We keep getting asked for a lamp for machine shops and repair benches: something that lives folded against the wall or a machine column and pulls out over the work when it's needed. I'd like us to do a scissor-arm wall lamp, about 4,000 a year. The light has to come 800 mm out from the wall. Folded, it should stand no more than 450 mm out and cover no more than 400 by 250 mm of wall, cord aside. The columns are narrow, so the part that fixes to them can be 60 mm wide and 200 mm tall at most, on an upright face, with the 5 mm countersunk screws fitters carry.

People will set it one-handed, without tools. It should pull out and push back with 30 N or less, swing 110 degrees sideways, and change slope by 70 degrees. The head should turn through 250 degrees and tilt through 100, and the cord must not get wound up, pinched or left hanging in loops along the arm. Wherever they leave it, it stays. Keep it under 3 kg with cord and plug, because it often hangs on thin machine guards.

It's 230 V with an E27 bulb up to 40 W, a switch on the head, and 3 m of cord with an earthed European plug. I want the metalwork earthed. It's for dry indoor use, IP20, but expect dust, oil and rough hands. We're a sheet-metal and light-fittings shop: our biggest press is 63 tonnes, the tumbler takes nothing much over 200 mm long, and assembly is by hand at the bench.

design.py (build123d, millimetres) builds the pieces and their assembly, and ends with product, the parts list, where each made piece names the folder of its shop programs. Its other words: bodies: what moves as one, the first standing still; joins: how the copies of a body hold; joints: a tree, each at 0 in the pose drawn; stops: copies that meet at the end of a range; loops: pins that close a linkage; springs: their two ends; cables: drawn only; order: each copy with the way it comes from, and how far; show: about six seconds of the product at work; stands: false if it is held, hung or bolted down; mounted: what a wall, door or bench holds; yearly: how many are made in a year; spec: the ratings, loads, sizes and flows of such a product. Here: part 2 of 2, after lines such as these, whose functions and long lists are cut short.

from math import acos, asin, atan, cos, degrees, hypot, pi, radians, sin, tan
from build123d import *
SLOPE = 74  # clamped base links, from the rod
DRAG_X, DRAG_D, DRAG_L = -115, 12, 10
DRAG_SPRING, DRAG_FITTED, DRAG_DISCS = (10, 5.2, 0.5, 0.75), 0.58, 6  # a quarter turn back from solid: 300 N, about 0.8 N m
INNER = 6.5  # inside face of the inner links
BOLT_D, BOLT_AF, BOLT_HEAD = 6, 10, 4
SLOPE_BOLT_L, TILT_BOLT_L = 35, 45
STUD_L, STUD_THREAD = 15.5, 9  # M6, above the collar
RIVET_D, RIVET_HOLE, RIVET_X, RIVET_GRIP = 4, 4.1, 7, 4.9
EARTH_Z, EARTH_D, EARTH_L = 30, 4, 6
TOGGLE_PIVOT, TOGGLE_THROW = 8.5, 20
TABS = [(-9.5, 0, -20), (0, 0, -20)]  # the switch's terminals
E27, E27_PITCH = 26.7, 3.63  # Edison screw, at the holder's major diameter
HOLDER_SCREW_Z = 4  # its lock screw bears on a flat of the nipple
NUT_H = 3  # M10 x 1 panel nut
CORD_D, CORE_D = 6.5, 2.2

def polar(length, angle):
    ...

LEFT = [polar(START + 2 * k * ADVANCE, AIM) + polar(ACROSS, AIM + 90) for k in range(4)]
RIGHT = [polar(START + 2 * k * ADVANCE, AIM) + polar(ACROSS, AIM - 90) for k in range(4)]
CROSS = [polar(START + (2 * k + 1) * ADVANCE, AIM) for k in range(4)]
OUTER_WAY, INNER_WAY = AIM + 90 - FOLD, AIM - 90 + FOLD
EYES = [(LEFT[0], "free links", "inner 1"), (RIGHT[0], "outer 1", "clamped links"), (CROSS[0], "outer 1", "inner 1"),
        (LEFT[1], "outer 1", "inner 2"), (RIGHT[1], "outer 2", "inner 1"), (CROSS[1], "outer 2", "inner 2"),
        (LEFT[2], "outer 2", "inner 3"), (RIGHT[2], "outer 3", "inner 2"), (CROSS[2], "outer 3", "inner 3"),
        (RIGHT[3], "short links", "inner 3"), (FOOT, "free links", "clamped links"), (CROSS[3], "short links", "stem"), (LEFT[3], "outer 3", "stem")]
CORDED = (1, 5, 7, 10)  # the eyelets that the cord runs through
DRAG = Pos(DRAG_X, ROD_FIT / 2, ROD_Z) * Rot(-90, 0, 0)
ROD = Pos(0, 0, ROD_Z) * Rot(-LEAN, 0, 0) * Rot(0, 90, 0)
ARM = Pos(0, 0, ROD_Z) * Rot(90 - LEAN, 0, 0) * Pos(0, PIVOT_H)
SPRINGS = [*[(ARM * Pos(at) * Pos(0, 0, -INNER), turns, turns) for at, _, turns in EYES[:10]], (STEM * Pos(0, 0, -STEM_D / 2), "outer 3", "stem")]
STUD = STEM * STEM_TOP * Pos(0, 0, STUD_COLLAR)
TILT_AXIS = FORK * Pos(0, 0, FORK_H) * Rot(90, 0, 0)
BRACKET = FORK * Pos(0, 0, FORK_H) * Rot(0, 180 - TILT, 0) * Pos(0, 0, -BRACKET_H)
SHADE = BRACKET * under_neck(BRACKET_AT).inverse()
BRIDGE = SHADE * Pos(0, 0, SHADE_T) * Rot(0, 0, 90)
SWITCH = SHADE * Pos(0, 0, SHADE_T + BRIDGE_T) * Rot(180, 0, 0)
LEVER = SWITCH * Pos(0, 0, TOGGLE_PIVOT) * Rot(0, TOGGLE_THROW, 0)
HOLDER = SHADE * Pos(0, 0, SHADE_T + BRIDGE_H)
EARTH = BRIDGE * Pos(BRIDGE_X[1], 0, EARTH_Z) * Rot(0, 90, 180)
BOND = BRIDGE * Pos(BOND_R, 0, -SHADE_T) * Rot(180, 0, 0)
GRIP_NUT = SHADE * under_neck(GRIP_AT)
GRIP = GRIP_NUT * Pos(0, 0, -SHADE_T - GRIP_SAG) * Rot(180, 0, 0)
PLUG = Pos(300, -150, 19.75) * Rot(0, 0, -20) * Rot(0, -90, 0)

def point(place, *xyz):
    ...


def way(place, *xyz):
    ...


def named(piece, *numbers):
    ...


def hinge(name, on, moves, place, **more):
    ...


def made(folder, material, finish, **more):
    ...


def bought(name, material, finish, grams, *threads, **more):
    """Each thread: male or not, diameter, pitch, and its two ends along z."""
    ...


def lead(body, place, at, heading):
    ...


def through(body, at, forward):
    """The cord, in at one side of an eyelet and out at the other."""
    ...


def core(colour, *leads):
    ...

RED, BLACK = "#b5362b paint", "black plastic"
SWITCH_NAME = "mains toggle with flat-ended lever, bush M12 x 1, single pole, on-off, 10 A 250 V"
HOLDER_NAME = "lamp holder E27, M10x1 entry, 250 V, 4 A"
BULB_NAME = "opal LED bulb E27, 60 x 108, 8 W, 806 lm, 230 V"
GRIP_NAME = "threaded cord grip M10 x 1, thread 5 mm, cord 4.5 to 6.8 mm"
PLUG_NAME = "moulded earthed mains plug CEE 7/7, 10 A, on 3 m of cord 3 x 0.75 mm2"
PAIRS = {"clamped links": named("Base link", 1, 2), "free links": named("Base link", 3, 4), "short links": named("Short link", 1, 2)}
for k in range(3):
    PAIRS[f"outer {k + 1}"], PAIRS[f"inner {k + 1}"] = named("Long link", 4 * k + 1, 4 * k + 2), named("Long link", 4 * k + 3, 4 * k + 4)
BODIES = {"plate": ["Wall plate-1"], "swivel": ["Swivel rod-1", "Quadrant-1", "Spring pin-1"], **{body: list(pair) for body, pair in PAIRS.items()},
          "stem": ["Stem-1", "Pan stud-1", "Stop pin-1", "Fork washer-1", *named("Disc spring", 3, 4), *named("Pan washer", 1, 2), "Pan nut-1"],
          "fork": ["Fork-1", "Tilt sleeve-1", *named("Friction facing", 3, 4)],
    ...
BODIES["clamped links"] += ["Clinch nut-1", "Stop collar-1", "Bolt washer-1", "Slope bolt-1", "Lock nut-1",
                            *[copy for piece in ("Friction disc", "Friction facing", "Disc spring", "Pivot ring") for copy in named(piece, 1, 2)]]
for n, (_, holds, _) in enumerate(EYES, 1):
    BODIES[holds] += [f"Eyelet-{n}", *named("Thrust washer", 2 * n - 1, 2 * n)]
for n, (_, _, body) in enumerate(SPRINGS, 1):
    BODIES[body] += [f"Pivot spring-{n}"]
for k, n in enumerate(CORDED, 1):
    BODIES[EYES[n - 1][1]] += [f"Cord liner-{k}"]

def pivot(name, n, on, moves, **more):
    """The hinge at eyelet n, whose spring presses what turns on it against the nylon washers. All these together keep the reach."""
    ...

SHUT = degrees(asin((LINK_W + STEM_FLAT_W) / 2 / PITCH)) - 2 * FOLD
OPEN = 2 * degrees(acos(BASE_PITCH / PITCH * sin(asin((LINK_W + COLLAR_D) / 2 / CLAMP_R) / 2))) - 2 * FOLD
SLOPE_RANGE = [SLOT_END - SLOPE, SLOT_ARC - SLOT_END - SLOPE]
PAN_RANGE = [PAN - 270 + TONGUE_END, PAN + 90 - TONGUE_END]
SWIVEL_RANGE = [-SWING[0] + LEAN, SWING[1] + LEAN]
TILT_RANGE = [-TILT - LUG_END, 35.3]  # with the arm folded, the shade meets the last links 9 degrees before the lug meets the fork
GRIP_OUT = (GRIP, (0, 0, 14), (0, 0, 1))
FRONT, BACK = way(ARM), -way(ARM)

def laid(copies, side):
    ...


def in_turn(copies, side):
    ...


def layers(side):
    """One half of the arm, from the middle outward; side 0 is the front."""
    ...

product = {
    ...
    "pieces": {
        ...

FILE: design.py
        "Friction facing": made("friction_facing", "cork", "cork"),
        "Stop collar": made("stop_collar", "free-cutting steel 11SMnPb30", "blackened steel"),
        "Stem": made("stem", "mild steel S235", RED),

        "Pan stud": made("pan_stud", "mild steel S235", RED, threads=[{"male": True, "d": BOLT_D, "pitch": 1, "from": [0, 0, STUD_L], "to": [0, 0, STUD_L - STUD_THREAD]}]),
        "Pan washer": made("pan_washer", "brass C260", "brass"),
        "Fork": made("fork", "structural steel S355", "blackened steel"),
        "Tilt sleeve": made("tilt_sleeve", "mild steel S235", "blackened steel"),
        "Tilt bracket": made("tilt_bracket", "structural steel S355", "blackened steel"),
        "Backing plate": made("backing_plate", "aluminium 3003-H14", "aluminium"),
        "Shade": made("shade", "aluminium 3003-H14", RED, inside="white paint"),  # spun from soft 3003-O and annealed between the stages
        "Holder bracket": made("holder_bracket", "steel DC01", "zinc steel"),
        "Eyelet": bought("tubular rivet 10 x 1 x 28, DIN 7340, steel, grips 23", "steel", "nickel", 6.5, set=True),
        "Thrust washer": {"bought": "NYLON M10", "finish": "grey plastic"},
        "Disc spring": bought("disc spring DIN 2093 A, 12.5 x 6.2 x 0.7, 660 N", "spring steel 51CrV4", "phosphated, dark grey", 0.51, flexible=True),
        "Drag spring": bought("disc spring DIN 2093 A, 10 x 5.2 x 0.5, 325 N", "spring steel 51CrV4", "phosphated, dark grey", 0.22, flexible=True),
        "Stop pin": bought("spring pin ISO 8752, 4 x 20", "spring steel", "oiled spring steel", 1.17),
        "Spring pin": bought("spring pin ISO 8752, 5 x 18", "spring steel", "oiled spring steel", 1.64),
        "Drag screw": {"bought": f"ISO4026 M{DRAG_D}x{DRAG_L}"},  # with thread lock
        "Slope bolt": {"bought": f"ISO4017 M6x{SLOPE_BOLT_L}"},
        "Tilt bolt": {"bought": f"ISO4017 M6x{TILT_BOLT_L}"},
        "Lock nut": {"bought": "ISO7040 M6"},  # tightened against the clinch nut once the friction is set
        "Clinch nut": {"bought": "CLINCH M6"},
        "Bolt washer": bought("large or penny washer ISO7093 M6, 18 x 1.6, zinc steel", "mild steel", "zinc steel", 2.8),
        "Fork washer": bought("plastic washer M6, 6.4 x 18 x 1.6, wide, nylon", "pa66", BLACK, 0.41),
        "Pan nut": {"bought": "ISO7040 M6"},  # sets the pan's friction, about 1.4 N m: a fifth of a turn back from solid
        "Rivet": {"bought": f"RIVET {RIVET_D}x{RIVET_GRIP}"},
        "Switch bush": bought(SWITCH_NAME, "brass", "#8c8468 metal", 8, (True, 12, 1, 0.5, 12)),
        "Switch case": bought(SWITCH_NAME, "thermoset plastic", BLACK, 10),
        "Switch terminals": bought(SWITCH_NAME, "brass", "tinned", 0.8),
        "Terminal sleeve": bought("heat-shrink sleeve 6.4 / 2.2 x 11, polyolefin, 600 V, 125 C", "polyolefin", BLACK, 0.1, flexible=True),
        "Switch lever": bought(SWITCH_NAME, "brass", "nickel", 4.5),
        "Ring nut": bought("knurled ring nut M12x1, 21 x 3", "brass", "blackened steel", 4.5, (False, 12, 1, 0, 3)),
        "Nipple": bought("threaded lamp tube M10x1 x 15, bore 7, two flats 9 across, zinc plated steel", "zinc steel", "zinc steel", 3.6, (True, 10, 1, 0, 15)),
        "Panel nut": bought("thin panel nut M10x1, hexagon 14, 3 thick, brass", "brass", "nickel", 2.5, (False, 10, 1, 0, NUT_H)),
        "Lampholder body": {**bought(HOLDER_NAME, "pbt, glass-filled", BLACK, 32), "threads": [
            {"male": False, "d": 10, "pitch": 1, "from": [0, 0, 0], "to": [0, 0, 10]},
            {"male": False, "d": 3, "pitch": 0.5, "from": [8, 0, HOLDER_SCREW_Z], "to": [5, 0, HOLDER_SCREW_Z]}]},
        "Lampholder screw": {"bought": "ISO4026 M3x4"},
        "Lampholder contacts": bought(HOLDER_NAME, "brass", "brass", 8.5, (False, E27, E27_PITCH, 52, 34)),
        "Bulb cap": bought(BULB_NAME, "brass, nickel-plated", "nickel", 6, (True, E27, E27_PITCH, 6, 23)),
        "Bulb housing": bought(BULB_NAME, "pbt over aluminium", "white plastic", 18.3),
        "Bulb globe": bought(BULB_NAME, "pc", "opal white", 11.7),
        "Earth ring terminal": bought("crimp ring terminal M4, 0.5-1.5 mm2, uninsulated", "copper, tinned", "tin", 0.56),
        "Earth washer": {"bought": "DIN137 M4"},
        "Earth screw": {"bought": f"ISO7045 M4x{EARTH_L}"},
        "Earth nut": {"bought": "CLINCH M4"},
        "Cord grip": {**bought(GRIP_NAME, "pa6", "white", 1.7), "threads": [
            {"male": True, "d": 10, "pitch": 1, "from": [0, 0, 0], "to": [0, 0, -5]}, {"male": False, "d": 4, "pitch": 0.7, "from": [6.25, 0, 7.7], "to": [3.5, 0, 7.7]}]},
        "Cord grip screw": {**bought(GRIP_NAME, "pa6", "white", 0.08), "threads": [{"male": True, "d": 4, "pitch": 0.7, "from": [6.5, 0, 7.7], "to": [3.5, 0, 7.7]}]},
        "Plug": bought(PLUG_NAME, "pvc", BLACK, 220),
        "Plug contacts": bought(PLUG_NAME, "brass, nickel plated", "nickel", 7),
    },
    "bodies": BODIES,
    "joins": [
        ["Quadrant-1", "Swivel rod-1", "weld"],  # MIG, 12 mm on both sides at each end; the beads are left off
        ["Pan stud-1", "Stem-1", "solder"],  # silver brazed by torch in a jig, before painting
        ["Spring pin-1", "Swivel rod-1", "press"], ["Stop pin-1", "Pan stud-1", "press"],
        *[[f"Friction facing-{n}", seat, "glue"] for n, seat in enumerate(("Friction disc-1", "Friction disc-2", "Fork-1", "Fork-1"), 1)],  # two-part epoxy, on roughened and degreased faces
        *[[f"Cord liner-{k}", f"Eyelet-{n}", "stake"] for k, n in enumerate(CORDED, 1)],
        ["Clinch nut-1", "Base link-2", "press"], ["Clinch nut-2", "Tilt bracket-1", "press"],  # the sheet flows into a groove in the shank
        *[[nut, "Holder bracket-1", "press"] for nut in named("Earth nut", 1, 2)],  # clinched likewise
        *[[sleeve, "Switch terminals-1", "crimp"] for sleeve in named("Terminal sleeve", 1, 2)],  # shrunk on by heat
        *[[f"Eyelet-{n}", link, "stake"] for n, (_, holds, _) in enumerate(EYES, 1) for link in PAIRS[holds]],  # flanged at one end, rolled at the other
    ],
    "joints": [
        hinge("swivel", "plate", "swivel", ROD, range=SWIVEL_RANGE, after={"slope": -20}, holds_by=["Wall plate-1", "Swivel rod-1"]),
        hinge("slope", "swivel", "clamped links", ARM, range=SLOPE_RANGE, after={"reach": 40}, holds_by=["Friction facing-1", "Quadrant-1"]),
        pivot("right 0", 2, "clamped links", "outer 1"),
        pivot("cross 0", 3, "outer 1", "inner 1"),
        pivot("left 0", 1, "inner 1", "free links"),
        pivot("left 1", 4, "outer 1", "inner 2"), pivot("right 1", 5, "inner 1", "outer 2"),
        pivot("left 2", 7, "outer 2", "inner 3"), pivot("right 2", 8, "inner 2", "outer 3"),
        pivot("reach", 13, "outer 3", "stem", range=[SHUT, OPEN]), pivot("right 3", 10, "inner 3", "short links"),
        hinge("pan", "stem", "fork", STUD, range=PAN_RANGE, holds_by=["Pan washer-1", "Fork-1"]),
        hinge("tilt", "fork", "head", TILT_AXIS, range=TILT_RANGE, after={"reach": 40}, holds_by=["Friction facing-3", "Tilt bracket-1"]),
        hinge("toggle", "head", "toggle", LEVER * Rot(90, 0, 0), range=[0, 2 * TOGGLE_THROW]),
    ],
    "loops": [{"between": list(EYES[n - 1][1:]), "at": point(ARM * Pos(EYES[n - 1][0])), "axis": FRONT} for n in (11, 6, 9, 12)],
    "stops": [
        {"joint": "reach", "at": SHUT, "between": ["Stem-1", "Long link-11"]},
        {"joint": "reach", "at": OPEN, "between": ["Base link-3", "Stop collar-1"]},
        *[{"joint": "slope", "at": end, "between": ["Slope bolt-1", "Quadrant-1"]} for end in SLOPE_RANGE],
        *[{"joint": "swivel", "at": end, "between": ["Spring pin-1", "Wall plate-1"]} for end in SWIVEL_RANGE],
        *[{"joint": "tilt", "at": end, "between": pair} for end, pair in zip(TILT_RANGE, (["Tilt bracket-1", "Fork-1"], ["Shade-1", "Stem-1"]))],
        *[{"joint": "pan", "at": end, "between": ["Fork-1", "Stop pin-1"]} for end in PAN_RANGE],
    ],
    "springs": [{"copy": f"Pivot spring-{n}", "from": [rear, point(place)], "to": [front, point(place, 0, 0, 2 * INNER)]} for n, (place, rear, front) in enumerate(SPRINGS, 1)],
    "cables": [
        # The head is earthed. The arm is not: the cores' insulation, the sheath and the liners in its eyelets keep it doubly insulated.
        {"d": CORD_D, "finish": BLACK, "through": [
            lead("plate", PLUG, (0, 0, 62), (0, 0, 1)), ["plate", (104, -85, 20), (-10, 2, 0)], ["plate", (8, -60, 20), (-10, 2, 0)], ["plate", (-76, -42, 22), (-10, 2, 1)],
            lead("free links", ARM * Pos(LEFT[0]), (18, -15, 28), (-10, 6, -3)), *through("free links", LEFT[0], -1),
            lead("inner 1", ARM * Pos(CROSS[0]), (0, 0, -22), polar(1, INNER_WAY)), *through("outer 2", RIGHT[1], 1),
            lead("outer 2", ARM * Pos(CROSS[1]), (52, 35, 19), (-10, -6, 0)), lead("outer 2", ARM * Pos(CROSS[1]), (-2, 6, 16), (-10, -3, 0)),
            lead("outer 2", ARM * Pos(CROSS[1]), (-47, -18, 19), (-10, -10, 0)), *through("outer 2", LEFT[2], -1),
            lead("inner 3", ARM * Pos(CROSS[2]), (0, 0, -22), polar(1, INNER_WAY)), *through("short links", RIGHT[3], 1),
            lead("short links", ARM * Pos(RIGHT[3]), (-2, -24, 29), (-2, -10, 1)), lead("short links", ARM * Pos(CROSS[3]), (33, -24, 31), (-10, -1, 0)),
            lead("stem", ARM * Pos(CROSS[3]), (-7, 19, 31), (1, 10, 0)), lead("stem", ARM * Pos(CROSS[3]), (24, 81, 21), (6, 10, -3)),
            lead("head", GRIP_NUT, (0, 0, NUT_H), (0, 0, -1)), lead("head", *GRIP_OUT)]},
        core("brown", GRIP_OUT, *[(SWITCH * Pos(TABS[0]), (0, 0, z), (0, 0, 1)) for z in (-12, -7)]),  # live, to the switch
        core("brown", (SWITCH * Pos(TABS[1]), (0, 0, -7), (0, 0, -1)), (HOLDER, (1.3, 0, -6), (0, 0, 1)), (HOLDER, (1.3, 0, 10), (0, 0, 1))),  # on to the centre contact
        core("blue", GRIP_OUT, (HOLDER, (-8, -5, -9), (1, 0, 0)), (HOLDER, (-1.3, 0, -5), (0, 0, 1)), (HOLDER, (-1.3, 0, 10), (0, 0, 1))),  # neutral
        core("green and yellow", GRIP_OUT, (HOLDER, (-18, 20, 0), (1, 1, 0)), (EARTH, (19, 0, 1.65), (-1, 0, 0)), (EARTH, (11, 0, 1.65), (-1, 0, 0))),  # earth
    ],
    "order": [
        {"put": ["Wall plate-1"]},
        {"group": "arm", "steps": [  # the eyelets stand in a jig as pilots; its pad holds the springs down while they are rolled to length
            {"group": "swivel", "steps": [{"put": ["Swivel rod-1"]}, laid(["Quadrant-1"], way(ARM, 0, 1, 0))]},
            {"group": "stem", "steps": [{"put": ["Stem-1"]}, laid(["Pan stud-1"], way(STUD)), laid(["Stop pin-1"], way(STUD, 0, 1, 0))]},
            {"group": "nut link", "steps": [{"put": ["Base link-2"]}, laid(["Clinch nut-1"], BACK)]},
            {"put": named("Eyelet", *range(1, 14))}, *layers(1)[::-1],
            laid(named("Pivot spring", *range(1, 12)), FRONT), laid(["@swivel"], FRONT), laid(["@stem"], FRONT),
            *layers(0), laid(named("Cord liner", 1, 2, 3, 4), BACK)]},
        {"put": ["@arm"], "from": [1, 0, 0], "travel": 170}, laid(["Spring pin-1"], way(ROD, 1, 0, 0)),
        *in_turn(["Drag tip-1", *named("Drag spring", *range(1, DRAG_DISCS + 1)), "Drag screw-1"], way(DRAG)),
        *[{"group": f"pad {n}", "steps": [{"put": [f"Friction disc-{n}"]}, laid([f"Friction facing-{n}"], side)]} for n, side in ((1, BACK), (2, FRONT))],
        *in_turn(["@pad 1", "@pad 2"], way(ARM, *polar(1, SLOPE - 90))),
        *in_turn(["Stop collar-1", "Disc spring-1", "Disc spring-2", "Bolt washer-1"], FRONT), {"put": ["Slope bolt-1"], "from": FRONT, "travel": 45},
        laid(["Lock nut-1"], BACK),
        {"group": "fork", "steps": [{"put": ["Fork-1"]}, laid(["Friction facing-3"], way(TILT_AXIS)), laid(["Friction facing-4"], -way(TILT_AXIS))]},
        *in_turn(["Fork washer-1", "@fork", "Pan washer-1", "Disc spring-3", "Disc spring-4", "Pan washer-2", "Pan nut-1", "Tilt sleeve-1"], way(STUD)),

        {"group": "head", "steps": [
            {"put": ["Shade-1"]}, {"put": ["Backing plate-1"], "path": [-8 * way(BRACKET), 200 * way(SHADE)]},
            {"group": "bracket", "steps": [{"put": ["Tilt bracket-1"]}, laid(["Clinch nut-2"], -way(TILT_AXIS))]},
            laid(["@bracket"], way(BRACKET)), laid(named("Rivet", 1, 2), way(BRACKET)),
            {"put": ["Cord grip-1", "Cord grip screw-1"], "path": [8 * way(GRIP), 200 * way(SHADE)]}, laid(["Panel nut-2"], way(GRIP_NUT)),
            {"group": "fitting", "steps": [
                {"put": ["Holder bracket-1"]}, laid(["Earth nut-1"], -way(EARTH)), {"put": ["Earth nut-2"], "path": [-5 * way(BOND), 30 * way(BRIDGE, 0, 1, 0)]},
                laid(["Earth ring terminal-1"], way(EARTH)), laid(["Earth washer-1"], way(EARTH)), laid(["Earth screw-1"], way(EARTH)),
                laid(["Panel nut-1"], way(BRIDGE, -1, 0, 0)), laid(["Nipple-1"], way(SHADE)),
                laid(["Lampholder body-1", "Lampholder contacts-1"], way(SHADE)), laid(["Lampholder screw-1"], way(HOLDER, 1, 0, 0)),
                {"group": "switch", "steps": [{"put": ["Switch bush-1", "Switch case-1", "Switch terminals-1", "Switch lever-1"]}, laid(named("Terminal sleeve", 1, 2), way(SHADE))]},
                {"put": ["@switch"], "from": way(BRIDGE, -1, 0, 0), "travel": 40}]},
            {"put": ["@fitting"], "path": [13 * way(SHADE), -16 * way(LEVER), 220 * way(SHADE)]},
            {"put": ["Ring nut-1"], "path": [-9.5 * way(SHADE), 25 * way(LEVER)]}, laid(["Earth washer-2"], way(BOND)), laid(["Earth screw-2"], way(BOND))]},
        {"put": ["@head"], "from": -way(BRACKET), "travel": 60},
        *in_turn(["Disc spring-5", "Disc spring-6", "Bolt washer-2"], way(TILT_AXIS)), {"put": ["Tilt bolt-1"], "from": way(TILT_AXIS), "travel": 50},
        laid(["Lock nut-2"], -way(TILT_AXIS)),
        {"put": ["Bulb cap-1", "Bulb housing-1", "Bulb globe-1"], "from": way(SHADE), "travel": 130},
        laid(["Plug-1", "Plug contacts-1"], [0, 0, 1]),  # its cord is wired and gripped outside the shade, and draws the grip in as the fitting enters
    ],
    "show": [
        {"move": {"toggle": 2 * TOGGLE_THROW}, "seconds": 0.4}, {"light": True, "seconds": 0.4},
        {"move": {"reach": 80}, "seconds": 1.6},
        {"move": {"slope": -20, "tilt": 15}, "seconds": 1},
        {"move": {"swivel": 20, "pan": 50}, "seconds": 1},
        {"move": {"reach": 30}, "seconds": 1},
    ],
    "spec": {"volts": 230, "watts": 40, "ip": 20, "grams": 2400},
}
